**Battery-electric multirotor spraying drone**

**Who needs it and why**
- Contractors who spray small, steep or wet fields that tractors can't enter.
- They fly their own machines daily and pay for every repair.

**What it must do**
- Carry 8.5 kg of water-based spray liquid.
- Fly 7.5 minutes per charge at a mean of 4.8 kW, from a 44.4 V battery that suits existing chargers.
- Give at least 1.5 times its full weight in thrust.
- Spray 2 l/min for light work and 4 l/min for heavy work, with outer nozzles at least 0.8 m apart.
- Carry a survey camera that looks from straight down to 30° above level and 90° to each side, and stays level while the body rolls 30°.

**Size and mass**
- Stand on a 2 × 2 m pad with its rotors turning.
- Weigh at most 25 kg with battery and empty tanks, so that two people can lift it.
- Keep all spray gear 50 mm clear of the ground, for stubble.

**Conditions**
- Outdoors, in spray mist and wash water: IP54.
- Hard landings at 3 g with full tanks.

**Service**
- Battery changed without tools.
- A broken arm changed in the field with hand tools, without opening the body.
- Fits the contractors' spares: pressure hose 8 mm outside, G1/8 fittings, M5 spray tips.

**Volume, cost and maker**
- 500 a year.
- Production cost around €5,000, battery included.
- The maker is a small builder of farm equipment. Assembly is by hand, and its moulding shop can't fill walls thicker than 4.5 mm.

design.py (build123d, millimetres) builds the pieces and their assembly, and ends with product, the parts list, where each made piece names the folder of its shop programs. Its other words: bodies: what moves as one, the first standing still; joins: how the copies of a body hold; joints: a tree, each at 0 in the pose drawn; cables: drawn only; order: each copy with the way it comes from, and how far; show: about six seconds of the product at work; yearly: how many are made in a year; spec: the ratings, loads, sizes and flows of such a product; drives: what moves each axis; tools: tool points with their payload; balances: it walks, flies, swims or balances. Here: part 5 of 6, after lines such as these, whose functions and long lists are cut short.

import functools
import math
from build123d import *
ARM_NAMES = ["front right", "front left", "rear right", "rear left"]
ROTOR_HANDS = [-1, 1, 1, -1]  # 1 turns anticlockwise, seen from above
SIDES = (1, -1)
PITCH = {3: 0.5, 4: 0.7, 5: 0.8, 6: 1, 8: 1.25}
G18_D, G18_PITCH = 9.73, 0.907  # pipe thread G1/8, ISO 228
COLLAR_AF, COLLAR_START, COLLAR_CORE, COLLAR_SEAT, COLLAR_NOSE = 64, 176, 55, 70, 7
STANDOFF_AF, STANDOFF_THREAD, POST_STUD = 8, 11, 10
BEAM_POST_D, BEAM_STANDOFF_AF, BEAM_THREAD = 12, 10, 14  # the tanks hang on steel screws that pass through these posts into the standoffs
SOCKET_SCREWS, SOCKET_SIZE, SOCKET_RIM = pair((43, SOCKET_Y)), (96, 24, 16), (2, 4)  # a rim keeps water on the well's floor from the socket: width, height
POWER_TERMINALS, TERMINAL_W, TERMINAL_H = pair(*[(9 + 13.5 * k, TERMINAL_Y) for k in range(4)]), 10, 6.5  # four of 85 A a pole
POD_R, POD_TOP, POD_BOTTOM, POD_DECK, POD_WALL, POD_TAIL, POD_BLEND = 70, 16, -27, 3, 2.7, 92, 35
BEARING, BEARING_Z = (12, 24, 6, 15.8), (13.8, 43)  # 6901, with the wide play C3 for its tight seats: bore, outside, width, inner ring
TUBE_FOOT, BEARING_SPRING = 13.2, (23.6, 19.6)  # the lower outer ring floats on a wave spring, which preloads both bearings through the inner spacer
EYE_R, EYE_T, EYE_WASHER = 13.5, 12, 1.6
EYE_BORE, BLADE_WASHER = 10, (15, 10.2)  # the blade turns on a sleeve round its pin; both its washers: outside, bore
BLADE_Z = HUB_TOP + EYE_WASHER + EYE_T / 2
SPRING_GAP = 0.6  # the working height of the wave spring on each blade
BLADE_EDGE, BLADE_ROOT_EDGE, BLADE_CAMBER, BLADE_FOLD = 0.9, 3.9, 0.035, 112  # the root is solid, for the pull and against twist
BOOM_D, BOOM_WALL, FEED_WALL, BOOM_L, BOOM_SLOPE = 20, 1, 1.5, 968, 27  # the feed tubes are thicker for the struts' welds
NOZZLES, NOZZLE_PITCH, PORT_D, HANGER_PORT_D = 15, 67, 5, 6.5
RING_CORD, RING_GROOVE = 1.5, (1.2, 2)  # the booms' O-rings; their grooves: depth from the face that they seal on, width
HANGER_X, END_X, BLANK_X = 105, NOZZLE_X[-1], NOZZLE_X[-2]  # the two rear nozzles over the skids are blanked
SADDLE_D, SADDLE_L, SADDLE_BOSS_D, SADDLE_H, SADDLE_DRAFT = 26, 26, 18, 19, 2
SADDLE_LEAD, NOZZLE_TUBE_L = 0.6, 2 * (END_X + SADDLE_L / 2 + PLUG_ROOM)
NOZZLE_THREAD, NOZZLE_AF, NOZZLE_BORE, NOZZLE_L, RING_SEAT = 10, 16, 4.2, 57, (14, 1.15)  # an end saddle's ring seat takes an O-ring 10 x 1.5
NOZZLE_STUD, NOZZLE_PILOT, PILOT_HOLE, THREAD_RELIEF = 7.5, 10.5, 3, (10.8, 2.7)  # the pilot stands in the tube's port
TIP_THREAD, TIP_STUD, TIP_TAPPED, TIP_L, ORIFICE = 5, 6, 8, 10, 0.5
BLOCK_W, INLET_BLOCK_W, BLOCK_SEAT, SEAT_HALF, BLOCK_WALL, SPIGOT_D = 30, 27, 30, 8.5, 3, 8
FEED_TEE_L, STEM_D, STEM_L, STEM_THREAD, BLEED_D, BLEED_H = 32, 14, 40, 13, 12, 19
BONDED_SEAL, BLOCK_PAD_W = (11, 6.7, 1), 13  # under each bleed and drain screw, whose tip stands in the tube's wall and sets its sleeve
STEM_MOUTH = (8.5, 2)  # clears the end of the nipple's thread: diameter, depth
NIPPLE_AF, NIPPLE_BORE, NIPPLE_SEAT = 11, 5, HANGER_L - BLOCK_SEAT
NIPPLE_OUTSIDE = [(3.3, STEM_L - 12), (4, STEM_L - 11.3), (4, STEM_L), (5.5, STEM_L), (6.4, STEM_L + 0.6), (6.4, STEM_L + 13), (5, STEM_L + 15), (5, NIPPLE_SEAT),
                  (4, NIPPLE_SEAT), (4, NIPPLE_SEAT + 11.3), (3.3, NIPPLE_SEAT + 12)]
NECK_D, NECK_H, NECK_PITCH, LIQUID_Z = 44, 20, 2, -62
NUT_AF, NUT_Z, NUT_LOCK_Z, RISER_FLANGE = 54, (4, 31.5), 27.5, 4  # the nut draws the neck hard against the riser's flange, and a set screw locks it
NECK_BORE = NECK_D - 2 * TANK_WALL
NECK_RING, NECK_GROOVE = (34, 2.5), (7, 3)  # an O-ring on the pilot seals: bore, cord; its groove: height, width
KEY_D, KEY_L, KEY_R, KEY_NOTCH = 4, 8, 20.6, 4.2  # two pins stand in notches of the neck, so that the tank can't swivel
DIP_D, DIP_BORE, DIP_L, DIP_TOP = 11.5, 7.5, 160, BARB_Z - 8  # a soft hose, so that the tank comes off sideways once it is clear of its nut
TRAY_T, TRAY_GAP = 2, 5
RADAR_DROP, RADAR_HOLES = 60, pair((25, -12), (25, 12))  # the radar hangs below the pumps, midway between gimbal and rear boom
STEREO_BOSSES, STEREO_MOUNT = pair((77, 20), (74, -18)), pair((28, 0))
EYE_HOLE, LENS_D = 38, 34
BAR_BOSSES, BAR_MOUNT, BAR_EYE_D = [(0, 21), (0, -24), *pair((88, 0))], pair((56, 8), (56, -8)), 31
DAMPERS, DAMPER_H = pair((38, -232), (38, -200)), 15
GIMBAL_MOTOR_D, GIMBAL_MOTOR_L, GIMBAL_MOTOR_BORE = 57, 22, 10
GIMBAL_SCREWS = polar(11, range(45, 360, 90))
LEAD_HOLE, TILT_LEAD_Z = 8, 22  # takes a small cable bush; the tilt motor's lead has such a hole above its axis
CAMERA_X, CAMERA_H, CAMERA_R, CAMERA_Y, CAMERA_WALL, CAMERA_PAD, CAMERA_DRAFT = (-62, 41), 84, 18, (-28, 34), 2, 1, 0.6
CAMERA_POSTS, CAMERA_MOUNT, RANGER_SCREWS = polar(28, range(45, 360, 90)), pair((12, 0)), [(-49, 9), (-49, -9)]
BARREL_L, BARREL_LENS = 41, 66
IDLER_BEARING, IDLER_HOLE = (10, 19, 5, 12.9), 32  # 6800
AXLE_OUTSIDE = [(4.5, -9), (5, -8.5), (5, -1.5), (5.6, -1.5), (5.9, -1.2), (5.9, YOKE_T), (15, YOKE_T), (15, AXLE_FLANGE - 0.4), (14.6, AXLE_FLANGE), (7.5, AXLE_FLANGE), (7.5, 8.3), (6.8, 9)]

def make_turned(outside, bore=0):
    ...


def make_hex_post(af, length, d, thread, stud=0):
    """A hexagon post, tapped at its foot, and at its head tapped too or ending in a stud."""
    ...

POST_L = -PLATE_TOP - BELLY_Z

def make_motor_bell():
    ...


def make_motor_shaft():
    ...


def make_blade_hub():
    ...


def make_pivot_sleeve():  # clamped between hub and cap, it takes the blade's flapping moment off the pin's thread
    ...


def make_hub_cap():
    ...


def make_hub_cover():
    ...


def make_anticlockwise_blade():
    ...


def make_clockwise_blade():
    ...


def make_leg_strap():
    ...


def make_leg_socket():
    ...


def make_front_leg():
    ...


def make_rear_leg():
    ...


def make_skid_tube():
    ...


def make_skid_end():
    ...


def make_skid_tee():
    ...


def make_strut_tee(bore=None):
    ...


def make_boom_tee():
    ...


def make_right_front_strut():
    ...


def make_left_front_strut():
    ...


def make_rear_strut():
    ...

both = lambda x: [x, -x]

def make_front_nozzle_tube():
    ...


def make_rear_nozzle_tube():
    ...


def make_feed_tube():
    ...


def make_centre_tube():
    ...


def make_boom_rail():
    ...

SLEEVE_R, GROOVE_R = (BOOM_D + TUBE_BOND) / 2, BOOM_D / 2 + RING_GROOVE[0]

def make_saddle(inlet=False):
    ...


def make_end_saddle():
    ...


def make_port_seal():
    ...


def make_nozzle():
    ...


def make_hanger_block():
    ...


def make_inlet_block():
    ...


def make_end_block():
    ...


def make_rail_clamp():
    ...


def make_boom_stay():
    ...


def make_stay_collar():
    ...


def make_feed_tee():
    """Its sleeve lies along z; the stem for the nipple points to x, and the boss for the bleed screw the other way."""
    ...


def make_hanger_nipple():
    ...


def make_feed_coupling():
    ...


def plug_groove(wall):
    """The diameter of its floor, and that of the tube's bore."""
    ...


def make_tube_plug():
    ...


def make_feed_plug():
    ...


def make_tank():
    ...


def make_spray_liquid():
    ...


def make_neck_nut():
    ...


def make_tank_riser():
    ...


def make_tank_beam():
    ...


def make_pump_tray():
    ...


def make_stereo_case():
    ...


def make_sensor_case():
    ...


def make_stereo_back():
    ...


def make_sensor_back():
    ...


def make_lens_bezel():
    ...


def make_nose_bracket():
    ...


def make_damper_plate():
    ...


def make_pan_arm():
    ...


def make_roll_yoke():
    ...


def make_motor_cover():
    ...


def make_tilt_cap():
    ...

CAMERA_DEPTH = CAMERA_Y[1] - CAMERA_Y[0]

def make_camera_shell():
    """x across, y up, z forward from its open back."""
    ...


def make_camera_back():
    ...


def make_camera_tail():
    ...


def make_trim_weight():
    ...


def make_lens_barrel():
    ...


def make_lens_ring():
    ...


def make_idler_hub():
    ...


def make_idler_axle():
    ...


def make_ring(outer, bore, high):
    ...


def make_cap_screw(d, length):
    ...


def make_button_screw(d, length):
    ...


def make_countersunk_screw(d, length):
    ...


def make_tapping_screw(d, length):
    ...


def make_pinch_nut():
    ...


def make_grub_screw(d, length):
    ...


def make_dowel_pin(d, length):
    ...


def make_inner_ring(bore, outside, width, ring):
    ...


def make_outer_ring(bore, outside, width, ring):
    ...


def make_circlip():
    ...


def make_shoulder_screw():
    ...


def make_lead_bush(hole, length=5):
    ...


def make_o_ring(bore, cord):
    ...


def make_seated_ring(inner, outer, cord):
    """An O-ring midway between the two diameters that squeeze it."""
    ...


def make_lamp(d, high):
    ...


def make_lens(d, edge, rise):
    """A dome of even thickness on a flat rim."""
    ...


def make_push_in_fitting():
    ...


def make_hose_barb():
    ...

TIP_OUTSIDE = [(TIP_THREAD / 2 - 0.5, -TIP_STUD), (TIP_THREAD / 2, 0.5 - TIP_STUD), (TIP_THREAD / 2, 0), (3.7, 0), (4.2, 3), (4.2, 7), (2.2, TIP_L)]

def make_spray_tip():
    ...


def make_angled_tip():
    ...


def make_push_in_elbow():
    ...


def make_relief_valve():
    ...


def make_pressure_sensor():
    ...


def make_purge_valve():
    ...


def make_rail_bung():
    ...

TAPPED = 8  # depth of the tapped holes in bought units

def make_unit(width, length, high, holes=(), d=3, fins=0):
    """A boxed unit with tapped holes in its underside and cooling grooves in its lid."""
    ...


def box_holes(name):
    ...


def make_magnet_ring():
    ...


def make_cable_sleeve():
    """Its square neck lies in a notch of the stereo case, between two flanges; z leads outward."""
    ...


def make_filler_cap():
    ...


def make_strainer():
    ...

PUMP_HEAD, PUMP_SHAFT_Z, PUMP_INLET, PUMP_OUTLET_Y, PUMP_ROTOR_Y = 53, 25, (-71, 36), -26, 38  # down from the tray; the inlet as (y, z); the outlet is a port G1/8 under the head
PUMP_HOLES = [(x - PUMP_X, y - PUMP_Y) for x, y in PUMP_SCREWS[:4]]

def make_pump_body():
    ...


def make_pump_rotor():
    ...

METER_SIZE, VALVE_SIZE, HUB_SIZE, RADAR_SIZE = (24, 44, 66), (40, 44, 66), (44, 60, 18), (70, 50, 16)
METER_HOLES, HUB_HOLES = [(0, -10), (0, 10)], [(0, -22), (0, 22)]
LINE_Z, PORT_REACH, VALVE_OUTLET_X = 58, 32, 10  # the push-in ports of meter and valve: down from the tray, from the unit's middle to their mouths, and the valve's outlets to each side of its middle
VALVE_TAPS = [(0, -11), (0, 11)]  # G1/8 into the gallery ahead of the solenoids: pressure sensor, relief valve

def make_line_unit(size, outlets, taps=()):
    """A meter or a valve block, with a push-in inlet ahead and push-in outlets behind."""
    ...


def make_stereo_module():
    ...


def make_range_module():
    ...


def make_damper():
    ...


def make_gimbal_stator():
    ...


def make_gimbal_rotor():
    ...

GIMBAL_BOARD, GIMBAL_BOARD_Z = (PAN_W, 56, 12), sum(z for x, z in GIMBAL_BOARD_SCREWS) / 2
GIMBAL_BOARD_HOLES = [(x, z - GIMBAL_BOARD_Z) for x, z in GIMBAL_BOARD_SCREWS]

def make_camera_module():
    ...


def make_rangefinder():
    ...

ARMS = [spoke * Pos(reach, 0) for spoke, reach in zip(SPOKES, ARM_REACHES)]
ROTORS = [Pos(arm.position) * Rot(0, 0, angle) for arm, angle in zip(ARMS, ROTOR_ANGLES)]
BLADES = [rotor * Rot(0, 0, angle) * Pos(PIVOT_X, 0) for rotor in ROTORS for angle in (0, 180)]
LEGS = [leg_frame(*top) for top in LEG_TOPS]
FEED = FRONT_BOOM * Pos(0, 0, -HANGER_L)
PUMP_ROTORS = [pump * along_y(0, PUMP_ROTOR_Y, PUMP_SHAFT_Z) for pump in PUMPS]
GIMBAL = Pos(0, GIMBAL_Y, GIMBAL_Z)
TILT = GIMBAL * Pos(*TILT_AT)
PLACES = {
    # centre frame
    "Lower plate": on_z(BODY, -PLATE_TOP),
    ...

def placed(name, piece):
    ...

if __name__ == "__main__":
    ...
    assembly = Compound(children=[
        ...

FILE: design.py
        *placed("Bearing spring", make_ring(*BEARING_SPRING, BEARING_Z[0] - POD_TOP + POD_DECK)),  # Bearing spring
        *placed("Motor shaft", make_motor_shaft()),  # Motor shaft
        *placed("Motor bell", make_motor_bell()),  # Motor bell
        *placed("Magnet ring", make_magnet_ring()),  # Magnet ring
        *placed("Shaft circlip", make_circlip()),  # Shaft circlip
        *placed("Blade hub", make_blade_hub()),  # Blade hub
        *placed("Hub screw", make_cap_screw(4, 16)),  # Hub screw
        *placed("Pivot sleeve", make_pivot_sleeve()),  # Pivot sleeve
        *placed("Blade washer", make_ring(*BLADE_WASHER, EYE_WASHER)),  # Blade washer
        *placed("Anticlockwise blade", make_anticlockwise_blade()),  # Anticlockwise blade
        *placed("Clockwise blade", make_clockwise_blade()),  # Clockwise blade
        *placed("Wave washer", make_ring(*BLADE_WASHER, SPRING_GAP)),  # Wave washer
        *placed("Hub cap", make_hub_cap()),  # Hub cap
        *placed("Blade pin", make_shoulder_screw()),  # Blade pin
        *placed("Hub cover", make_hub_cover()),  # Hub cover
        *placed("Cover screw", make_countersunk_screw(3, 8)),  # Cover screw
        *placed("Leg strap", make_leg_strap()),  # Leg strap
        *placed("Strap screw", make_countersunk_screw(8, 30)),  # Strap screw
        *placed("Leg socket", make_leg_socket()),  # Leg socket
        *placed("Front leg", make_front_leg()),  # Front leg
        *placed("Rear leg", make_rear_leg()),  # Rear leg
        *placed("Skid tee", make_skid_tee()),  # Skid tee
        *placed("Skid tube", make_skid_tube()),  # Skid tube
        *placed("Skid end", make_skid_end()),  # Skid end
        *placed("Strut tee", make_strut_tee()),  # Strut tee
        *placed("Pinch screw", make_button_screw(4, 30)),  # Pinch screw
        *placed("Pinch nut", make_pinch_nut()),  # Pinch nut
        *placed("Right front strut", make_right_front_strut()),  # Right front strut
        *placed("Left front strut", make_left_front_strut()),  # Left front strut
        *placed("Rear strut", make_rear_strut()),  # Rear strut
        *placed("Boom tee", make_boom_tee()),  # Boom tee
        *placed("Clamp screw", make_button_screw(4, 16)),  # Clamp screw
        *placed("Clamp nut", make_pinch_nut()),  # Clamp nut
        *placed("Front nozzle tube", make_front_nozzle_tube()),  # Front nozzle tube
        *placed("Rear nozzle tube", make_rear_nozzle_tube()),  # Rear nozzle tube
        *placed("Boom rail", make_boom_rail()),  # Boom rail
        *placed("Saddle", make_saddle()),  # Saddle
        *placed("End saddle", make_end_saddle()),  # End saddle
        *placed("Nozzle", make_nozzle()),  # Nozzle
        *placed("Spray tip", make_spray_tip()),  # Spray tip
        *placed("Blank tip", make_turned(TIP_OUTSIDE)),  # Blank tip
        *placed("Angled tip", make_angled_tip()),  # Angled tip
        *placed("Nozzle O-ring", make_o_ring(NOZZLE_THREAD, 1.5)),  # Nozzle O-ring
        *placed("Port seal", make_port_seal()),  # Port seal
        *placed("Sleeve O-ring", make_seated_ring(BOOM_D, 2 * GROOVE_R, RING_CORD)),  # Sleeve O-ring
        *placed("Hanger block", make_hanger_block()),  # Hanger block
        *placed("Drain screw", make_button_screw(6, 12)),  # Drain screw
        *placed("Inlet block", make_inlet_block()),  # Inlet block
        *placed("End block", make_end_block()),  # End block
        *placed("Rail clamp", make_rail_clamp()),  # Rail clamp
        *placed("Boom stay", make_boom_stay()),  # Boom stay
        *placed("Stay collar", make_stay_collar()),  # Stay collar
        *placed("Feed tube", make_feed_tube()),  # Feed tube
        *placed("Centre tube", make_centre_tube()),  # Centre tube
        *placed("Feed coupling", make_feed_coupling()),  # Feed coupling
        *placed("Coupling screw", make_grub_screw(4, 8)),  # Coupling screw
        *placed("Feed elbow", make_push_in_elbow()),  # Feed elbow
        *placed("Feed tee", make_feed_tee()),  # Feed tee
        *placed("Bleed screw", make_cap_screw(6, 12)),  # Bleed screw
        *placed("Bonded seal", make_ring(*BONDED_SEAL)),  # Bonded seal
        *placed("Hanger nipple", make_hanger_nipple()),  # Hanger nipple
        *placed("Nozzle tube plug", make_tube_plug()),  # Nozzle tube plug
        *placed("Feed tube plug", make_feed_plug()),  # Feed tube plug
        *placed("Nozzle plug O-ring", make_seated_ring(*plug_groove(BOOM_WALL), RING_CORD)),  # Nozzle plug O-ring
        *placed("Feed plug O-ring", make_seated_ring(*plug_groove(FEED_WALL), RING_CORD)),  # Feed plug O-ring
        *placed("Plug screw", make_button_screw(3, 8)),  # Plug screw
        *placed("Rail bung", make_rail_bung()),  # Rail bung
        *placed("Inlet fitting", make_push_in_fitting()),  # Inlet fitting
        *placed("Tank beam", make_tank_beam()),  # Tank beam
        *placed("Beam post", make_ring(BEAM_POST_D, 5.3, POST_L)),  # Beam post
        *placed("Beam screw", make_cap_screw(5, 55)),  # Beam screw
        *placed("Tank riser", make_tank_riser()),  # Tank riser
        *placed("Riser bolt", make_cap_screw(5, 20)),  # Riser bolt
        *placed("Neck nut", make_neck_nut()),  # Neck nut
        *placed("Neck lock screw", make_grub_screw(4, 10)),  # Neck lock screw
        *placed("Neck O-ring", make_seated_ring(NECK_RING[0], NECK_BORE, NECK_RING[1])),  # Neck O-ring
        *placed("Neck key", make_dowel_pin(KEY_D, KEY_L)),  # Neck key
        *placed("Tank", make_tank()),  # Tank
        *placed("Spray liquid", make_spray_liquid()),  # Spray liquid
        *placed("Filler cap", make_filler_cap()),  # Filler cap
        *placed("Dip barb", make_hose_barb()),  # Dip barb
        *placed("Dip hose", make_ring(DIP_D, DIP_BORE, DIP_L)),  # Dip hose
        *placed("Strainer", make_strainer()),  # Strainer
        *placed("Tank fitting", make_hose_barb()),  # Tank fitting
        *placed("Purge valve", make_purge_valve()),  # Purge valve
        *placed("Return elbow", make_push_in_elbow()),  # Return elbow
        *placed("Pump tray", make_pump_tray()),  # Pump tray
        *placed("Tray spacer", make_ring(10, 4.3, TRAY_GAP)),  # Tray spacer
        *placed("Tray screw", make_button_screw(4, 16)),  # Tray screw
        *placed("Unit screw", make_button_screw(3, 8)),  # Unit screw
        *placed("Pump", make_pump_body()),  # Pump
        *placed("Pump rotor", make_pump_rotor()),  # Pump rotor
        *placed("Pump elbow", make_push_in_elbow()),  # Pump elbow
        *placed("Flow meter", make_line_unit(METER_SIZE, [0])),  # Flow meter
        *placed("Boom valve", make_line_unit(VALVE_SIZE, both(VALVE_OUTLET_X), VALVE_TAPS)),  # Boom valve
        *placed("Relief valve", make_relief_valve()),  # Relief valve
        *placed("Pressure sensor", make_pressure_sensor()),  # Pressure sensor
        *placed("Spray controller", make_unit(*HUB_SIZE, HUB_HOLES, fins=5)),  # Spray controller
        *placed("Radar standoff", make_hex_post(5.5, RADAR_DROP, 3, TAPPED, 8)),  # Radar standoff
        *placed("Height radar", make_unit(*RADAR_SIZE, RADAR_HOLES)),  # Height radar
        *placed("Nose bracket", make_nose_bracket()),  # Nose bracket
        *placed("Bracket screw", make_button_screw(4, 12)),  # Bracket screw
        *placed("Stereo case", make_stereo_case()),  # Stereo case
        *placed("Stereo back", make_stereo_back()),  # Stereo back
        *placed("Stereo module", make_stereo_module()),  # Stereo module
        *placed("Stereo lamp", make_lamp(5, 8.6)),  # Stereo lamp
        *placed("Cable sleeve", make_cable_sleeve()),  # Cable sleeve
        *placed("Lens bezel", make_lens_bezel()),  # Lens bezel
        *placed("Stereo lens", make_lens(LENS_D, 3, 3)),  # Stereo lens
        *placed("Sensor case", make_sensor_case()),  # Sensor case
        *placed("Sensor back", make_sensor_back()),  # Sensor back
        *placed("Range module", make_range_module()),  # Range module
        *placed("Case screw", make_tapping_screw(3.5, 13)),  # Case screw
        *placed("Module screw", make_button_screw(4, 12)),  # Module screw
        *placed("Gimbal damper", make_damper()),  # Gimbal damper
        *placed("Damper plate", make_damper_plate()),  # Damper plate
        *placed("Damper screw", make_button_screw(3, 8)),  # Damper screw
        *placed("Gimbal motor stator", make_gimbal_stator()),  # Gimbal motor stator
        *placed("Gimbal motor rotor", make_gimbal_rotor()),  # Gimbal motor rotor
        *placed("Pan rotor screw", make_button_screw(3, 8)),  # Pan rotor screw
        *placed("Pan arm", make_pan_arm()),  # Pan arm
        *placed("Pan arm screw", make_button_screw(3, 8)),  # Pan arm screw
        *placed("Gimbal controller", make_unit(*GIMBAL_BOARD, GIMBAL_BOARD_HOLES)),  # Gimbal controller
        *placed("Motor cover", make_motor_cover()),  # Motor cover
        *placed("Roll stator screw", make_button_screw(3, 12)),  # Roll stator screw
        *placed("Roll yoke", make_roll_yoke()),  # Roll yoke
        *placed("Yoke screw", make_button_screw(3, 8)),  # Yoke screw
        *placed("Tilt cap", make_tilt_cap()),  # Tilt cap
        *placed("Tilt stator screw", make_button_screw(3, 12)),  # Tilt stator screw
        *placed("Idler axle", make_idler_axle()),  # Idler axle
        *placed("Axle screw", make_button_screw(3, 6)),  # Axle screw
        *placed("Idler bearing inner ring", make_inner_ring(*IDLER_BEARING)),  # Idler bearing inner ring
        *placed("Idler bearing outer ring", make_outer_ring(*IDLER_BEARING)),  # Idler bearing outer ring
        *placed("Idler hub", make_idler_hub()),  # Idler hub
        *placed("Camera shell", make_camera_shell()),  # Camera shell
        *placed("Tilt rotor screw", make_button_screw(3, 8)),  # Tilt rotor screw
        *placed("Camera standoff", make_hex_post(5.5, CAMERA_DEPTH - CAMERA_WALL, 3, TAPPED, 8)),  # Camera standoff
        *placed("Camera back", make_camera_back()),  # Camera back
        *placed("Camera tail", make_camera_tail()),  # Camera tail
        *placed("Trim weight", make_trim_weight()),  # Trim weight
        *placed("Trim screw", make_button_screw(3, 12)),  # Trim screw
        *placed("Camera module", make_camera_module()),  # Camera module
        *placed("Camera back screw", make_button_screw(3, 10)),  # Camera back screw
        *placed("Lens barrel", make_lens_barrel()),  # Lens barrel
        *placed("Lens ring", make_lens_ring()),  # Lens ring
        *placed("Camera lens", make_lens(BARREL_LENS, 2, 3)),  # Camera lens
        *placed("Rangefinder", make_rangefinder()),  # Rangefinder
        *placed("Axis bush", make_lead_bush(GIMBAL_MOTOR_BORE)),  # Axis bush
        *placed("Lead bush", make_lead_bush(LEAD_HOLE)),  # Lead bush
        *placed("Axle liner", make_lead_bush(LEAD_HOLE, AXLE_OUTSIDE[-1][1] - AXLE_OUTSIDE[0][1])),  # Axle liner
        *placed("Rangefinder screw", make_button_screw(3, 8)),  # Rangefinder screw
    ])


# ================================================================ the product
ALLOY, STRONG_ALLOY, EXTRUDED, SHEET = "aluminium 6061-T6", "aluminium 7075-T6", "aluminium 6063-T6", "aluminium 5052-H32"
LAMINATE = "phenolic laminate"
NYLON = "PA6-GF30"
CARBON, ANODISED, BRIGHT, RUBBER = "#26272a plastic", "black anodised", "anodised aluminium", "black rubber"
BLACK, GREY, WHITE, LENS = "black plastic", "#303134 plastic", "#eceef1 plastic", "#4a46b4 plastic"
BATTERY = "smart lithium battery, 12 cells, 44.4 V 16 Ah, 300 A peak, in a hard case, with protection, thermistor, fuse and switch"
MOTOR = "frameless brushless outrunner motor 96 x 12, 24 slots, 28 poles, 150 rpm/V, 44.4 V 80 A, 3 N m"
PUMP = "brushless motor with diaphragm pump and controller, 44.4 V 60 W, 3.5 bar, 5 litres a minute"
GIMBAL_MOTOR = "hollow-shaft gimbal motor 57 x 22 with bearings and magnetic encoder, 12 V 1 A, 0.3 N m"
BLADE = "folding propeller blade 27 inch, {}, solid carbon-filled nylon, eye 12 high with a bronze bush for a 10 mm sleeve, in balanced pairs, 6,000 rpm"


def made(folder, material, finish, **more):
    return {"folder": folder, "material": material, "finish": finish, **more}


def standard(size, finish=None):
    return {"bought": size, **({"finish": finish} if finish else {})}


def fastener(size, locked=True):
    return standard(size + " with locking nylon patch" * locked, "stainless steel")


def o_ring(size):
    return {"bought": f"ORING {size}", "material": "rubber FKM"}


def unit(name, material, finish, grams, threads=None, **more):
    return {"bought": name, "material": material, "finish": finish, "grams": grams, **({"threads": threads} if threads else {}), **more}


def thread(d, pitch, start, end, male=True, point=(0, 0)):
    return [{"male": male, "d": d, "pitch": pitch, "from": [*point, start], "to": [*point, end]}]


def tapped(points, d, start=0, end=TAPPED):
    return [entry for point in points for entry in thread(d, PITCH[d], start, end, False, point)]


HOSE_BARB = unit("hose barb fitting G1/8, hose 8 mm, straight, brass", "brass", "nickel", 13.2, thread(G18_D, G18_PITCH, 0, -7))
seam_tape = lambda grams: unit("white self-adhesive closed-cell EPDM foam tape 2 wide, 1.5 thick, cut to length and laid along the rim", "foam", WHITE, grams)
ELBOW = unit("push-in elbow G1/8, 8 mm tube, swivelling, 10 bar", "brass", BLACK, 14, thread(G18_D, G18_PITCH, 0, -6))
g18_ports = lambda points, z: [entry for point in points for entry in thread(G18_D, G18_PITCH, z, z - 6, False, point)]
NOZZLE_SOCKET = thread(NOZZLE_THREAD, 1, SADDLE_H - THREAD_RELIEF[1], BOOM_D / 2, False)
NIPPLE_SOCKET = thread(SPIGOT_D, 1, STEM_MOUTH[1] - BLOCK_SEAT, STEM_THREAD - BLOCK_SEAT, False)
LONG_STANDOFF = unit("male-female hexagon standoff M3 x 60 + 8, 5.5 across flats, aluminium", "aluminium", "plain aluminium", 4.3, tapped([(0, 0)], 3) + thread(3, PITCH[3], 60, 68))
PIECES = {
    # centre frame
    "Lower plate": made("lower_plate", LAMINATE, CARBON),
    "Upper plate": made("upper_plate", LAMINATE, CARBON),
    "Front collar": made("front_collar", EXTRUDED, ANODISED),
    "Rear collar": made("rear_collar", EXTRUDED, ANODISED),
    "Standoff": made("standoff", ALLOY, BRIGHT, threads=tapped([(0, 0)], 4, 0, STANDOFF_THREAD) + tapped([(0, 0)], 4, COLLAR_AF, COLLAR_AF - STANDOFF_THREAD)),
    "Beam standoff": made("beam_standoff", ALLOY, BRIGHT, threads=tapped([(0, 0)], 5, 0, BEAM_THREAD) + tapped([(0, 0)], 4, COLLAR_AF, COLLAR_AF - STANDOFF_THREAD)),
    "Belly post": made("belly_post", ALLOY, BRIGHT, threads=tapped([(0, 0)], 4, 0, STANDOFF_THREAD) + thread(4, PITCH[4], POST_L + POST_STUD, POST_L + 1.5)),
    "Lower frame screw": fastener("ISO7380 M4x12"),
    "Upper frame screw": fastener("ISO7380 M4x12"),
    "Power board": made("power_board", "FR4", "green"),
    "Board standoff": unit("brass board spacer 10 long, tapped M3 right through", "brass", "brass", 1.76, tapped([(0, 0)], 3, 0, 5) + tapped([(0, 0)], 3, 10, 5)),
    "Board screw": fastener("ISO7380 M3x6"),
    "Battery terminal": unit("REDCUBE solder terminal M5, 10 x 10, 85 A", "brass", "tin", 4.4, tapped([(0, 0)], 5, TERMINAL_H, 0)),
    "Ring lug": unit("bare ring terminal DIN 46234, 10 mm2, M5, 90 A", "copper", "tin", 2.3),
    "Terminal screw": fastener("ISO7380 M5x6"),
    "Terminal hood": made("terminal_hood", "rubber EPDM", RUBBER),
    "Pin pad": unit("self-adhesive closed-cell insulating pad 114 x 14 x 2", "foam", RUBBER, 0.4),
    # deck
    "Controller pad": unit("self-adhesive damping pad 84 x 52 x 4", "foam", "dark grey plastic", 4),
    "Flight controller": unit("flight controller with three IMUs, barometer and compass, 5 V 3 W, IP67", "aluminium", ANODISED, 110),
    "Image computer": unit("image computer in a finned case, 18 to 60 V in, 12 V and 5 V out, 15 W", "aluminium", ANODISED, 240),
    "RTK receiver": unit("two-antenna RTK receiver, 5 V 1.5 W", "aluminium", ANODISED, 55, tapped(box_holes("RTK receiver"), 3)),
    "Radio": unit("telemetry and video radio 2.4 GHz, 12 V 4 W", "aluminium", ANODISED, 60, tapped(box_holes("Radio"), 3)),
    "Power unit": unit("potted converter 18 to 60 V in, 12 V 3 A and 5 V 3 A out", "aluminium", ANODISED, 50, tapped(box_holes("Power unit"), 3)),
    "CAN hub": unit("CAN hub with eight keyed sockets, 12 V 0.5 W", "aluminium", ANODISED, 30, tapped(box_holes("CAN hub"), 3)),
    "Box screw": fastener("ISO7380 M3x8"),
    "Battery well": made("battery_well", NYLON, BLACK),
    "Well insert": standard("INSERT M5x8"),
    "Deck seal": made("deck_seal", "foam", RUBBER),  # closed-cell EPDM, self-adhesive
    "Battery seal": made("battery_seal", "foam", RUBBER),
    "Battery socket": unit("potted anti-spark blade socket 60 V 300 A, with four leads of 10 mm2 a pole", "PA6-GF30", BLACK, 80, tapped([(x, 0) for x, y in SOCKET_SCREWS], 4)),
    "Socket screw": fastener("ISO7380 M4x10"),
    "Battery": unit(BATTERY, "PC-ABS", BLACK, 4700),
    "Battery lid": unit(BATTERY, "PC-ABS", "#9a9da1 plastic", 90),
    "Battery display": unit(BATTERY, "PC", "#dfeefa plastic", 10),
    "Battery thumb screw": unit("captive knurled thumb screw M5 x 12, head 20 x 11.5, with serrated lock washer", "stainless steel 303", "stainless steel", 15.7, thread(5, PITCH[5], 0, -12)),
    "Mast foot": made("mast_foot", ALLOY, ANODISED),
    "Mast nut": fastener("ISO4035 M12x1"),
    "Mast screw": unit("set screw with nylon tip M3 x 4, socket 1.5, with thread lock", "stainless steel 303", "stainless steel", 0.13, thread(3, PITCH[3], 0, -3.5)),
    "Right mast": made("right_mast", LAMINATE, CARBON),
    "Left mast": made("left_mast", LAMINATE, CARBON),
    "Right antenna base": made("right_antenna_base", "ASA", BLACK),
    "Left antenna base": made("left_antenna_base", "ASA", BLACK),
    "Right radome": made("right_radome", "ASA", BLACK),
    "Left radome": made("left_radome", "ASA", BLACK),
    "Patch antenna": unit("active GNSS patch antenna, 5 V 0.1 W", "ceramic", "#d8c9a3 plastic", 55),
    "Whip aerial": unit("tubular whip aerial 580 long, M6 stud", "stainless steel 304", "stainless steel", 28, thread(6, PITCH[6], 0, -12)),
    "Whip nut": fastener("ISO7040 M6", locked=False),
    # shells
    "Upper shell": made("upper_shell", "ASA", WHITE),
    "Lower shell": made("lower_shell", "ASA", WHITE),
    "Shell screw": fastener("TAPPING 4.2x13", locked=False),
    "Grommet": unit("rubber grommet for a 14 mm hole, 14 x 10, 2 mm panel", "rubber", RUBBER, 1.1, flexible=True),
    "Drain valve": unit("snap-in duckbill drain valve for a 7.5 mm hole, 2 mm panel", "silicone rubber", RUBBER, 0.3),
    "Arm boot": made("arm_boot", "rubber EPDM", RUBBER),
    "Collar seal": unit("self-adhesive closed-cell EPDM foam band, 3 thick, die-cut", "foam", RUBBER, 1.5),
    "Nose tape": seam_tape(0.1),
    "Left tape": seam_tape(0.1),
    "Right tape": seam_tape(0.1),
    "Tail tape": seam_tape(0.2),
    "Nose grille": made("nose_grille", "ASA", GREY),
    "Vent membrane": unit("self-adhesive die-cut oil-repellent vent membrane 61.5 x 33 x 0.3, IP67", "acrylic on nylon fleece", BLACK, 0.4, flexible=True),
    "Panel seal": made("panel_seal", "rubber EPDM", RUBBER),
    "Panel board": made("panel_board", "FR4", "black"),
    "Panel screw": fastener("TAPPING 2.9x8", locked=False),
    "Panel button": unit("sealed tactile switch 10 x 10 with a 9 mm cap, 12 V 50 mA", "PA6", "#55585c plastic", 1),
    "Green lamp": standard("LED 3", "#7fd34e plastic"),
    "Red lamp": standard("LED 3", "#e8321e plastic"),
    # arms and motors
    "Arm tube": made("arm_tube", LAMINATE, CARBON),
    "Arm dowel": made("arm_dowel", STRONG_ALLOY, ANODISED),
    "Arm bolt": standard("ISO4762 M8x90 10.9 with locking nylon patch", "black zinc flake steel"),
    "Arm nut": standard("ISO7040 M8", "zinc flake steel"),
    "Motor pod": made("motor_pod", NYLON, GREY),
    "Spigot rivet": unit("blind rivet 4 x 8, dome, aluminium, grip 3 to 5", "aluminium AlMg3.5", ANODISED, 0.7, set=True),
    "Collar bush": unit("push-in rubber cable bush for a 12 mm hole, 12 x 9 x 6", "rubber", RUBBER, 0.7),
    "Pod floor": made("pod_floor", LAMINATE, CARBON),
    "Controller can": made("controller_can", "aluminium 3003-H14", BRIGHT),
    "Speed controller": unit("potted sensorless speed controller, 12 cells, 44.4 V 80 A, CAN", "aluminium", ANODISED, 190),
    "Can screw": fastener("TAPPING 4.2x13", locked=False),
    "Motor screw sleeve": unit("knurled compression limiter M4, 7 x 4.5 x 3", "aluminium", "plain aluminium", 0.18),
    "Motor base": made("motor_base", ALLOY, ANODISED),
    "Motor bush": unit("push-in rubber cable bush for a 14 mm hole, 14 x 11 x 6", "rubber", RUBBER, 0.8),
    "Bearing retainer": made("bearing_retainer", SHEET, BRIGHT),
    "Motor screw": fastener("ISO7380 M4x12"),
    "Motor stator": unit(MOTOR, "laminated silicon steel and copper", "copper", 380),
    "Motor bearing outer ring": standard("BEARING 6901"),  # sealed, with the wide play C3
    "Motor bearing inner ring": standard("BEARING 6901"),
    "Bearing spacer": made("bearing_spacer", ALLOY, BRIGHT),
    "Bearing spring": unit("wave spring washer 23.6 x 19.6 x 0.4, three waves, free height 1.6, 70 N at 0.8", "stainless spring steel 301", "stainless steel", 0.4, flexible=True),
    "Motor shaft": made("motor_shaft", "stainless steel 303", "stainless steel"),
    "Motor bell": made("motor_bell", ALLOY, ANODISED),
    "Magnet ring": unit(MOTOR, "steel ring with neodymium magnets", "nickel", 115),
    "Shaft circlip": unit("shaft circlip DIN 471 12 x 1, groove 11.5 x 1.1", "stainless spring steel", "stainless steel", 0.5),
    "Blade hub": made("blade_hub", STRONG_ALLOY, ANODISED),
    "Hub screw": fastener("ISO4762 M4x16"),
    "Pivot sleeve": made("pivot_sleeve", "stainless steel 303", "stainless steel"),
    "Blade washer": unit("ptfe washer M10, 10.2 x 15 x 1.6", "ptfe", "white plastic", 0.33),
    "Anticlockwise blade": unit(BLADE.format("anticlockwise"), "PA6-CF30", "#63656a plastic", 75),
    "Clockwise blade": unit(BLADE.format("clockwise"), "PA6-CF30", "#63656a plastic", 75),
    "Wave washer": unit("wave spring washer 15 x 10.2 x 0.3, three waves, free height 0.9, 60 N at 0.6", "stainless spring steel 301", "stainless steel", 0.2, flexible=True),
    "Hub cap": made("hub_cap", ALLOY, ANODISED),
    "Blade pin": unit("shoulder screw 6 x 20, M5, ISO 7379, 12.9, with thread lock", "alloy steel 12.9", "zinc flake steel", 8.2, thread(5, PITCH[5], -2.4, -9.5)),
    "Hub cover": made("hub_cover", ALLOY, BRIGHT),
    "Cover screw": fastener("ISO10642 M3x8"),
    # landing gear
    "Leg strap": made("leg_strap", STRONG_ALLOY, ANODISED),
    "Strap screw": standard("ISO10642 M8x30 10.9 with locking nylon patch", "zinc flake steel"),
    "Leg socket": made("leg_socket", ALLOY, ANODISED),
    "Front leg": made("front_leg", LAMINATE, CARBON),
    "Rear leg": made("rear_leg", LAMINATE, CARBON),
    "Skid tee": made("skid_tee", NYLON, BLACK),
    "Skid tube": made("skid_tube", LAMINATE, CARBON),
    "Skid end": made("skid_end", "rubber EPDM", RUBBER),
    "Strut tee": made("strut_tee", NYLON, BLACK),
    "Pinch screw": fastener("ISO7380 M4x30", locked=False),
    "Pinch nut": fastener("ISO10511 M4", locked=False),
    "Right front strut": made("right_front_strut", ALLOY, "black paint"),
    "Left front strut": made("left_front_strut", ALLOY, "black paint"),
    "Rear strut": made("rear_strut", ALLOY, ANODISED),
    "Boom tee": made("boom_tee", NYLON, BLACK),
    "Clamp screw": fastener("ISO7380 M4x16", locked=False),
    "Clamp nut": fastener("ISO10511 M4", locked=False),
    # booms
    "Front nozzle tube": made("front_nozzle_tube", ALLOY, BRIGHT),
    "Rear nozzle tube": made("rear_nozzle_tube", ALLOY, ANODISED),
    "Boom rail": made("boom_rail", LAMINATE, CARBON),
    "Saddle": made("saddle", "aluminium A380", "nickel", threads=NOZZLE_SOCKET),
    "End saddle": made("end_saddle", "aluminium A380", "nickel", threads=NOZZLE_SOCKET + NIPPLE_SOCKET),
    "Nozzle": made("nozzle", ALLOY, BRIGHT, threads=thread(NOZZLE_THREAD, 1, -NOZZLE_STUD, -1.5) + tapped([(0, 0)], TIP_THREAD, NOZZLE_L, NOZZLE_L - TIP_TAPPED)),
    "Spray tip": unit("hollow-cone spray tip M5, 40 degrees, with ceramic orifice, seal and anti-drip valve, 0.16 litres a minute at 3 bar", "stainless steel 303", "stainless steel", 3.5, thread(TIP_THREAD, PITCH[TIP_THREAD], 0, -TIP_STUD)),
    "Blank tip": unit("blanking tip M5 with seal", "stainless steel 303", "stainless steel", 4.5, thread(TIP_THREAD, PITCH[TIP_THREAD], 0, -TIP_STUD)),
    "Angled tip": unit("swivelling hollow-cone spray tip M5, angled 60 degrees, cone 40 degrees, with seal and anti-drip valve, 0.16 litres a minute at 3 bar", "stainless steel 303", "stainless steel", 4.5, thread(TIP_THREAD, PITCH[TIP_THREAD], 0, -TIP_STUD)),
    "Nozzle O-ring": o_ring("10x1.5"),
    "Port seal": made("port_seal", "rubber EPDM", RUBBER),
    "Sleeve O-ring": o_ring("20x1.5"),
    "Hanger block": made("hanger_block", EXTRUDED, ANODISED, threads=NIPPLE_SOCKET),
    "Drain screw": standard("ISO7380 M6x12", "blackened stainless steel"),
    "Inlet block": made("inlet_block", EXTRUDED, ANODISED),
    "End block": made("end_block", EXTRUDED, ANODISED),
    "Rail clamp": made("rail_clamp", NYLON, BLACK),
    "Boom stay": made("boom_stay", NYLON, BLACK),
    "Stay collar": made("stay_collar", ALLOY, BRIGHT),
    "Feed tube": made("feed_tube", ALLOY, BRIGHT),
    "Centre tube": made("centre_tube", ALLOY, BRIGHT),
    "Feed coupling": made("feed_coupling", ALLOY, BRIGHT),
    "Coupling screw": fastener("ISO4026 M4x8"),
    "Feed elbow": ELBOW,
    "Feed tee": made("feed_tee", "aluminium A380", "nickel", threads=[{"male": False, "d": SPIGOT_D, "pitch": 1, "from": [STEM_L - STEM_MOUTH[1], 0, 0], "to": [STEM_L - STEM_THREAD, 0, 0]}]),
    "Bleed screw": fastener("ISO4762 M6x12", locked=False),
    "Bonded seal": unit("bonded seal M6, 6.7 x 11 x 1, nitrile, 400 bar", "stainless steel and nitrile rubber", "stainless steel", 0.4),
    "Hanger nipple": made("hanger_nipple", "brass C360", "brass", threads=thread(SPIGOT_D, 1, NIPPLE_OUTSIDE[0][1], STEM_L - 1.5) + thread(SPIGOT_D, 1, NIPPLE_OUTSIDE[-1][1], NIPPLE_SEAT + 1.5)),
    "Nozzle tube plug": made("tube_plug", ALLOY, ANODISED),
    "Feed tube plug": made("feed_plug", ALLOY, BRIGHT),
    "Nozzle plug O-ring": o_ring("15.5x1.5"),
    "Feed plug O-ring": o_ring("14.5x1.5"),
    "Plug screw": fastener("ISO7380 M3x8"),
    "Rail bung": unit("soft plug for tube dia. 18 x 1", "TPE", BLACK, 1.7),
    "Inlet fitting": unit("push-in fitting G1/8, 8 mm tube, straight, 10 bar", "brass", "nickel", 16.7, thread(G18_D, G18_PITCH, 0, -6)),
    # tanks and pumps
    "Tank beam": made("tank_beam", ALLOY, ANODISED),
    "Beam post": unit("aluminium spacer 12 x 5.3 x 30", "aluminium", "plain aluminium", 7.4),
    "Beam screw": fastener("ISO4762 M5x55"),
    "Tank riser": made("tank_riser", ALLOY, BRIGHT),
    "Riser bolt": fastener("ISO4762 M5x20"),
    "Neck nut": made("neck_nut", ALLOY, BRIGHT, threads=thread(NECK_D, NECK_PITCH, NUT_Z[0], NECK_H, False)),
    "Neck lock screw": fastener("ISO4026 M4x10"),
    "Neck O-ring": o_ring("34x2.5"),
    "Neck key": unit("slotted spring pin 4 x 8, ISO 8752", "stainless spring steel", "stainless steel", 0.5),
    "Tank": made("tank", "HDPE", "clear", threads=thread(NECK_D, NECK_PITCH, NECK_H, NUT_Z[0])),
    "Spray liquid": unit("water-based spray liquid, 3 litres", "liquid", "#4f9c7c plastic", 3000, prop=True),
    "Filler cap": unit("vented soft snap-in filler cap 38 with an ultrasonic level sensor and a plug, 12 V 0.1 W", "TPE", "white plastic", 25),
    "Dip barb": HOSE_BARB,
    "Dip hose": unit("soft silicone hose 7.5 x 11.5, cut to 160", "silicone", "clear", 11, tube=DIP_D),
    "Strainer": unit("weighted suction strainer with an 8 mm barb, 100 mesh", "PP", "white plastic", 10),
    "Tank fitting": HOSE_BARB,
    "Purge valve": unit("air purge valve G1/8 with a knob", "POM", BLACK, 16, thread(G18_D, G18_PITCH, 0, -6)),  # opened, it lets the pump draw air and empty the hoses
    "Return elbow": ELBOW,
    "Pump tray": made("pump_tray", LAMINATE, CARBON),
    "Tray spacer": unit("aluminium spacer 10 x 4.3 x 5", "aluminium", "plain aluminium", 0.86),
    "Tray screw": fastener("ISO7380 M4x16"),
    "Unit screw": fastener("ISO7380 M3x8"),
    "Pump": unit(PUMP, "PP-GF30", BLACK, 328, tapped(PUMP_HOLES, 3) + g18_ports([(0, PUMP_OUTLET_Y)], PUMP_HEAD)),
    "Pump rotor": unit(PUMP, "steel", "blackened steel", 60),
    "Pump elbow": ELBOW,
    "Flow meter": unit("magnetic flow meter with push-in ports for 8 mm tube, 0.3 to 5 litres a minute, 12 V 0.5 W", "PP-GF30", BLACK, 60, tapped(METER_HOLES, 3)),
    "Boom valve": unit("twin solenoid shut-off valve with push-in ports for 8 mm tube and flyback diodes, 6 bar, 12 V 6 W", "PP-GF30", BLACK, 130, tapped(METER_HOLES, 3) + g18_ports(VALVE_TAPS, VALVE_SIZE[2])),
    "Relief valve": unit("angle relief valve G1/8, set to 3.5 bar, 5 litres a minute, with a swivelling push-in outlet for 8 mm tube", "POM", BLACK, 14, thread(G18_D, G18_PITCH, 0, -6)),
    "Pressure sensor": unit("pressure sensor G1/8, 0 to 6 bar, 12 V 0.1 W, IP67", "stainless steel 316", "stainless steel", 20, thread(G18_D, G18_PITCH, 0, -6)),
    "Spray controller": unit("potted spray controller, 18 to 60 V in, two pump and four valve outputs, 5 A", "aluminium", ANODISED, 70, tapped(HUB_HOLES, 3)),
    "Radar standoff": LONG_STANDOFF,
    "Height radar": unit("height radar 24 GHz, 12 V 2 W, IP67", "PC", BLACK, 80, tapped(RADAR_HOLES, 3)),
    # sensor bars
    "Nose bracket": made("nose_bracket", SHEET, ANODISED),
    "Bracket screw": fastener("ISO7380 M4x12"),
    "Stereo case": made("stereo_case", "ASA", GREY),
    "Stereo back": made("stereo_back", LAMINATE, CARBON),
    "Stereo module": unit("stereo camera module, 108 mm base, 12 V 3 W", "aluminium", ANODISED, 110, tapped(STEREO_MOUNT, 4)),
    "Stereo lamp": standard("LED 5", "#5fe8dc plastic"),

    "Cable sleeve": unit("rubber strain relief sleeve for 8 mm cable, square neck", "rubber", RUBBER, 2.3),
    "Lens bezel": made("lens_bezel", ALLOY, ANODISED),
    "Stereo lens": unit("coated dome window 34 x 6", "glass", LENS, 8),
    "Sensor case": made("sensor_case", "ASA", GREY),
    "Sensor back": made("sensor_back", LAMINATE, CARBON),
    "Range module": unit("twin laser range sensor, 40 m, 12 V 2 W", "PC", BLACK, 90, tapped(BAR_MOUNT, 4)),
    "Case screw": fastener("TAPPING 3.5x13", locked=False),
    "Module screw": fastener("ISO7380 M4x12"),
    # gimbal
    "Gimbal damper": unit("rubber buffer mount 12 x 15 M3, stud 5 mm and tapped hole", "steel and rubber", RUBBER, 4, tapped([(0, 0)], 3) + thread(3, PITCH[3], DAMPER_H, DAMPER_H + 5)),
    "Damper plate": made("damper_plate", SHEET, ANODISED),
    "Damper screw": fastener("ISO7380 M3x8"),
    "Gimbal motor stator": unit(GIMBAL_MOTOR, "aluminium", ANODISED, 90, tapped(GIMBAL_SCREWS, 3, 0, 7)),
    "Gimbal motor rotor": unit(GIMBAL_MOTOR, "aluminium", ANODISED, 55, tapped(GIMBAL_SCREWS, 3, GIMBAL_MOTOR_L, GIMBAL_MOTOR_L - 7)),
    "Pan rotor screw": fastener("ISO7380 M3x8"),
    "Pan arm": made("pan_arm", SHEET, ANODISED),
    "Pan arm screw": fastener("ISO7380 M3x8"),
    "Gimbal controller": unit("three-axis gimbal controller with motor drivers, 12 V 3 A", "aluminium", ANODISED, 40, tapped(GIMBAL_BOARD_HOLES, 3)),
    "Motor cover": made("motor_cover", ALLOY, ANODISED),
    "Roll stator screw": fastener("ISO7380 M3x12"),
    "Roll yoke": made("roll_yoke", SHEET, ANODISED),
    "Yoke screw": fastener("ISO7380 M3x8"),
    "Tilt cap": made("tilt_cap", "ASA", GREY),
    "Tilt stator screw": fastener("ISO7380 M3x12"),
    "Idler axle": made("idler_axle", ALLOY, "#b3201b anodised"),
    "Axle screw": fastener("ISO7380 M3x6"),
    "Idler bearing inner ring": standard("BEARING 6800"),
    "Idler bearing outer ring": standard("BEARING 6800"),
    "Idler hub": made("idler_hub", ALLOY, ANODISED),
    "Camera shell": made("camera_shell", "PC-ABS", BLACK),
    "Tilt rotor screw": fastener("ISO7380 M3x8"),
    "Camera standoff": LONG_STANDOFF,
    "Camera back": made("camera_back", SHEET, ANODISED),
    "Camera tail": made("camera_tail", ALLOY, ANODISED),
    "Trim weight": made("trim_weight", "stainless steel 304", "stainless steel"),
    "Trim screw": fastener("ISO7380 M3x12"),
    "Camera module": unit("zoom camera block with IMU, 12 V 4 W", "aluminium", ANODISED, 170, tapped(CAMERA_MOUNT, 3)),
    "Camera back screw": fastener("ISO7380 M3x10"),
    "Lens barrel": made("lens_barrel", "ABS", BLACK),
    "Lens ring": made("lens_ring", "ABS", BLACK),
    "Camera lens": unit("coated dome window 66 x 5", "glass", LENS, 22),
    "Rangefinder": unit("laser rangefinder, 12 V 1.5 W", "PC", GREY, 70, tapped(RANGER_SCREWS, 3)),
    "Rangefinder screw": fastener("ISO7380 M3x8"),
    "Axis bush": unit("push-in rubber cable bush for a 10 mm hole, 10 x 8.2 x 5", "rubber", RUBBER, 0.3),
    "Lead bush": unit("push-in rubber cable bush for an 8 mm hole, 8 x 6.2 x 5", "rubber", RUBBER, 0.2),
    "Axle liner": unit("push-in rubber cable bush for an 8 mm hole, 8 x 6.2 x 18", "rubber", RUBBER, 0.6),
}


def every(*names):
    return [f"{name}-{k + 1}" for name in names for k in range(len(PLACES[name]))]


def share(k, count, *names):
    """The k-th of count equal shares of each piece's copies."""
    return [copy for name in names for n in [len(PLACES[name]) // count] for copy in every(name)[k * n:(k + 1) * n]]


def place_of(copy):
    name, number = copy.rsplit("-", 1)
    return PLACES[name][int(number) - 1]


def point(frame, x=0, y=0, z=0):
    return [round(v, 3) for v in (frame * Pos(x, y, z)).position]


def way(frame, x=0, y=0, z=1):
    return [round(v, 5) for v in (frame * Pos(x, y, z)).position - frame.position]


def joined(kind, first, second):
    """Copy by copy; the shorter list's copies each take an equal share of the longer's."""
    count = max(len(first), len(second))
    return [[first[k * len(first) // count], second[k * len(second) // count], kind] for k in range(count)]


def glued(first, *second):
    return joined("glue", every(first), every(*second))


# ---------------------------------------------------------------- what moves
BLADE_COPIES = [copy for name, k in (("Clockwise", 0), ("Anticlockwise", 0), ("Anticlockwise", 1), ("Clockwise", 1)) for copy in share(k, 2, f"{name} blade")]
ROTOR_NAMES = [f"{name} rotor" for name in ARM_NAMES]
BLADE_NAMES = [f"{name} blade {k}" for name in ARM_NAMES for k in (1, 2)]
PUMP_NAMES = ["right pump", "left pump"]
ROTOR_PIECES = ["Motor shaft", "Motor bell", "Magnet ring", "Motor bearing inner ring", "Bearing spacer", "Shaft circlip", "Blade hub", "Hub screw", "Pivot sleeve", "Blade washer", "Wave washer", "Hub cap", "Blade pin", "Hub cover", "Cover screw"]
BODIES = {
    "frame": every("Lower plate"),
    **{name: share(k, 4, *ROTOR_PIECES) for k, name in enumerate(ROTOR_NAMES)},
    **{name: [copy] for name, copy in zip(BLADE_NAMES, BLADE_COPIES)},
    **{name: [copy] for name, copy in zip(PUMP_NAMES, every("Pump rotor"))},
    "pan": every("Pan arm", "Pan arm screw", "Gimbal controller", "Roll stator screw") + ["Gimbal motor stator-1", "Gimbal motor stator-2", "Motor cover-1", "Axis bush-2", "Axis bush-3"],
    "roll": every("Roll yoke", "Yoke screw", "Tilt cap", "Tilt stator screw", "Idler axle", "Axle screw", "Idler bearing inner ring") + ["Gimbal motor rotor-2", "Gimbal motor stator-3", "Motor cover-2", "Axis bush-4", "Lead bush-2", "Axle liner-1"],
    "camera": every("Camera shell", "Idler hub", "Idler bearing outer ring", "Tilt rotor screw", "Camera standoff", "Camera back", "Camera tail", "Trim weight", "Trim screw", "Camera module",
                    "Camera back screw", "Lens barrel", "Lens ring", "Camera lens", "Rangefinder", "Rangefinder screw") + ["Gimbal motor rotor-3"],
}
GIMBAL_AXES = [("pan", "frame", "pan", [0, 0, 1], [-90, 90]), ("roll", "pan", "roll", [0, 1, 0], [-30, 30]), ("tilt", "roll", "camera", [-1, 0, 0], [-120, 60])]
JOINTS = [
    *[{"name": name, "type": "hinge", "on": "frame", "moves": name, "at": point(rotor, z=BEARING_Z[1]), "axis": [0, 0, hand]} for name, rotor, hand in zip(ROTOR_NAMES, ROTORS, ROTOR_HANDS)],
    *[{"name": name, "type": "hinge", "on": ROTOR_NAMES[k // 2], "moves": name, "at": point(BLADES[k], z=BLADE_Z), "axis": [0, 0, 1], "range": [-BLADE_FOLD, BLADE_FOLD], "holds_by": [f"Wave washer-{k + 1}", BLADE_COPIES[k]]}
      for k, name in enumerate(BLADE_NAMES)],
    *[{"name": name, "type": "hinge", "on": "frame", "moves": name, "at": point(rotor), "axis": way(rotor)} for name, rotor in zip(PUMP_NAMES, PUMP_ROTORS)],
    *[{"name": name, "type": "hinge", "on": on, "moves": moves, "at": point(TILT if name == "tilt" else GIMBAL), "axis": axis, "range": span} for name, on, moves, axis, span in GIMBAL_AXES],
]
DRIVES = [
    *[{"joint": name, "by": share(k, 4, "Motor stator", "Magnet ring"), "rated": 3, "peak": 5, "speed": 5500 * 6} for k, name in enumerate(ROTOR_NAMES)],
    *[{"joint": name, "by": share(k, 2, "Pump", "Pump rotor"), "rated": 0.1, "peak": 0.2, "speed": 4500 * 6} for k, name in enumerate(PUMP_NAMES)],
    *[{"joint": axis[0], "by": share(k, 3, "Gimbal motor stator", "Gimbal motor rotor")[::1 if k else -1], "rated": 0.3, "peak": 0.6, "speed": 90} for k, axis in enumerate(GIMBAL_AXES)],
]

# ---------------------------------------------------------------- what holds together, besides the screws
FRONT_STRUTS = every("Right front strut", "Left front strut")
SEAM_TAPES = ["Nose tape", "Left tape", "Right tape", "Tail tape"]
FRONT_SADDLES, REAR_SADDLES = every("Saddle")[:NOZZLES - 2], every("Saddle")[NOZZLES - 2:]
FRONT_SEALS = [seal for seal in every("Bonded seal") if place_of(seal).position.Y < 0]
# The nipples' and fittings' threads go together with anaerobic sealant; every other wet joint has a rubber seal, and no adhesive is wetted
# With its nozzles, screws and plugs out, a nozzle tube draws out of all its sleeves
JOINS = [
    *joined("press", every("Well insert"), every("Battery well")),
    *glued("Battery", "Battery lid", "Battery display"),
    *glued("Deck seal", "Battery well"), *glued("Battery seal", "Battery well"), *glued("Controller pad", "Upper plate"), *glued("Flight controller", "Controller pad"), *glued("Patch antenna", "Right antenna base", "Left antenna base"),
    *[join for side in ("Right", "Left") for join in glued(f"{side} antenna base", f"{side} mast", f"{side} radome")],
    *joined("snap", every("Grommet", "Drain valve"), every("Lower shell")), *joined("press", every("Arm boot"), every("Front collar")), *glued("Collar seal", "Rear collar"), *glued("Lower shell", *SEAM_TAPES),
    *glued("Nose grille", "Upper shell", "Vent membrane", "Panel seal"), *glued("Power board", "Terminal hood", "Pin pad"),
    *joined("solder", every("Panel button", "Green lamp", "Red lamp"), every("Panel board")), *joined("solder", every("Battery terminal"), every("Power board")),
    *joined("press", every("Motor screw sleeve"), every("Motor pod")),
    *glued("Motor pod", "Arm tube"), *joined("stake", every("Spigot rivet"), every("Motor pod")),  # the blind rivet's end is upset by its mandrel
    *joined("press", every("Collar bush", "Motor bush"), every("Front collar", "Rear collar", "Motor pod")), *glued("Speed controller", "Controller can"), *glued("Motor stator", "Motor base"), *glued("Magnet ring", "Motor bell"),
    *joined("press", every("Motor bearing outer ring")[1::2], every("Motor base")),  # the upper ones, with retaining compound for 175 C
    *joined("press", every("Motor bearing inner ring"), every("Motor shaft")), *joined("snap", every("Shaft circlip"), every("Motor shaft")),
    *[join for name in ("Leg socket", "Skid tee", "Strut tee") for join in glued(name, "Front leg", "Rear leg")],
    *joined("glue", every("Skid tee"), every("Skid tube") * 2), *joined("press", every("Skid end"), every("Skid tube")), *glued("Boom tee", "Rear strut"),
    *joined("weld", FRONT_STRUTS, every("Feed tube")),  # TIG, before anodising and bonding
    *joined("clamp", every("Boom tee"), every("Rear nozzle tube")),
    *joined("glue", every("Hanger block") + share(0, 2, "Rail clamp"), ["Boom rail-1"]), *joined("glue", every("Inlet block") + share(1, 2, "Rail clamp"), ["Boom rail-2"]),  # the rail floats in the stays and end blocks
    *joined("press", every("Rail bung"), every("Boom rail")), *glued("End block", "End saddle"), *glued("Boom stay", "Feed tube"), *glued("Stay collar", "Feed tube"),
    *joined("press", every("Neck key"), every("Tank riser")), *joined("press", every("Dip hose"), every("Dip barb")), *joined("press", every("Strainer"), every("Dip hose")), *joined("rests", every("Spray liquid"), every("Tank")), *joined("snap", every("Filler cap"), every("Tank")),
    *glued("Lens bezel", "Stereo case"), *glued("Stereo lens", "Lens bezel"), *glued("Stereo lamp", "Stereo case"),
    *glued("Idler hub", "Camera shell"), *joined("press", every("Idler bearing outer ring", "Idler bearing inner ring"), every("Idler hub", "Idler axle")), *glued("Lens ring", "Lens barrel"), *glued("Camera lens", "Lens ring"),
    *joined("press", every("Axis bush", "Lead bush", "Axle liner"), every("Damper plate", "Pan arm", "Pan arm", "Roll yoke", "Sensor back", "Roll yoke", "Idler axle")),
]

# ---------------------------------------------------------------- order of assembly
ABOVE, BELOW, FRONT, BEHIND, RIGHT, LEFT = [0, 0, 1], [0, 0, -1], [0, -1, 0], [0, 1, 0], [1, 0, 0], [-1, 0, 0]


def put(copies, source=None, travel=200, **more):
    return [{"put": copies, **({"from": source, "travel": travel} if source else {}), **more}]


def axial(copies, x=0, z=1, travel=90):
    """Each copy comes along its own axis; those that come the same way go in together."""
    ways = {}
    for copy in copies:
        ways.setdefault(tuple(v + 0 for v in way(place_of(copy), x, 0, z * (not x))), []).append(copy)
    return [step for source, together in ways.items() for step in put(together, list(source), travel)]


def aside(name, steps, source, travel=500):
    return [{"group": name, "steps": steps}] + put([f"@{name}"], source, travel)


def arm_steps(k):
    own = lambda *names: share(k, 4, *names)
    lower, upper = (own("Motor bearing outer ring", "Motor bearing inner ring")[n::2] for n in (0, 1))
    rotor = put(own("Motor shaft")) + put(own("Motor bell"), ABOVE) + put(own("Magnet ring"), BELOW) + put(own("Blade hub"), ABOVE) + axial(own("Hub screw"))
    motor = (put(own("Motor base")) + put(upper, BELOW) + put(own("Bearing spacer"), BELOW) + put(lower, BELOW) + put(own("Motor stator"), ABOVE)
             + aside(f"{ARM_NAMES[k]} bell", rotor, ABOVE) + put(own("Shaft circlip"), BELOW))
    arm = (put(own("Arm tube")) + axial(own("Motor pod"), x=1) + axial(own("Spigot rivet")) + axial(own("Motor screw sleeve", "Motor bush"))
           + aside(f"{ARM_NAMES[k]} motor", motor, ABOVE) + put(own("Bearing spring"), BELOW) + put(own("Bearing retainer"), BELOW) + axial(own("Motor screw")) + put(own("Pod floor"), BELOW)
           + aside(f"{ARM_NAMES[k]} can", put(own("Controller can")) + put(own("Speed controller"), ABOVE), BELOW) + axial(own("Can screw")))
    return aside(f"{ARM_NAMES[k]} arm", arm, way(ARMS[k], 1, 0, 0)) + axial(own("Arm dowel", "Collar bush"))


def gear_steps(k):
    own, up = lambda *names: [copy for name in names for copy in every(name)[k::2]], way(LEGS[k])
    front_tee, rear_tee = own("Skid tee")
    steps = (put(own("Skid tube")) + put([front_tee], FRONT) + put([rear_tee], BEHIND) + axial(share(k, 2, "Skid end")) + put(own("Front leg", "Rear leg"), up) + put(own("Strut tee"), up, 340)
             + put(own("Leg socket"), up) + put(own("Leg strap"), ABOVE) + axial(own("Strap screw")))
    return aside(f"{ARM_NAMES[k].split()[1]} landing gear", steps, BELOW) + axial(own("Arm bolt")) + axial(own("Arm nut"))


def ringed(sleeve, k):
    """The k-th sleeve with its two O-rings, which are folded into their grooves."""
    return put([sleeve]) + put(every("Sleeve O-ring")[2 * k:2 * k + 2], in_place="opened")


def hanger_steps(k, source):
    eye = ringed(f"Hanger block-{k + 1}", k) if k < 2 else ringed(f"End saddle-{k - 1}", k) + axial([f"End block-{k - 1}"], z=-1)
    tee = aside(f"feed tee {k + 1}", ringed(f"Feed tee-{k + 1}", k + 4), way(FEED, z=-1), 90)
    return aside(f"hanger {k + 1}", eye + axial([f"Hanger nipple-{k + 1}"], z=-1) + tee, source)


def plug_steps(name, ring, numbers):
    return [step for k in numbers for plug in [f"{name}-{k}"] for step in aside(plug.lower(), put([plug]) + axial([f"{ring}-{k}"], z=-1), way(place_of(plug)), 90)]


def threaded_on(copies, side, inner, outer):
    """The sleeves between two distances from the boom's middle, slid on from its end."""
    sleeves = sorted((side * place_of(copy).position.X, copy) for copy in copies)
    return [step for x, copy in sleeves if inner < x < outer for step in put([copy], [side, 0, 0], NOZZLE_TUBE_L / 2 + 40 - x)]


def nozzle_steps(k, seals):
    tips = every("Spray tip", "Blank tip", "Angled tip")[k * NOZZLES:(k + 1) * NOZZLES]
    return axial(seals) + axial(share(k, 2, "Nozzle")) + axial(tips) + plug_steps("Nozzle tube plug", "Nozzle plug O-ring", (2 * k + 1, 2 * k + 2)) + axial(share(k, 2, "Rail bung"))


def front_boom_steps():
    sleeves, steps = FRONT_SADDLES + share(0, 2, "Rail clamp") + every("Stay collar", "Boom stay"), put(every("Front nozzle tube"))
    coupling = lambda k: aside(f"coupling {k + 1}", ringed(f"Feed coupling-{k + 1}", k + 10), LEFT, 200)
    for k, side in enumerate(SIDES):
        end = [side, 0, 0]
        steps += threaded_on(sleeves, side, k * 2 - 1, HANGER_X) + hanger_steps(k, end) + ([] if k else put(["Boom rail-1"], end, BOOM_L + 20))
        steps += aside(f"feed tube {k + 1}", put([f"Feed tube-{k + 1}"]) + put([FRONT_STRUTS[k]], BEHIND), end)
        steps += threaded_on(sleeves, side, HANGER_X, END_X) + hanger_steps(k + 2, end)
        steps += [] if k else coupling(0) + put(every("Centre tube"), LEFT) + coupling(1)
    steps += axial(FRONT_SEALS) + axial(every("Bleed screw")[:4] + every("Drain screw")[:2] + every("Coupling screw", "Feed elbow"), travel=30)
    steps += plug_steps("Feed tube plug", "Feed plug O-ring", (1, 2)) + nozzle_steps(0, every("Port seal")[:NOZZLES - 2] + every("Nozzle O-ring"))
    return steps + axial(every("Plug screw")[:2] + every("Plug screw")[4:])
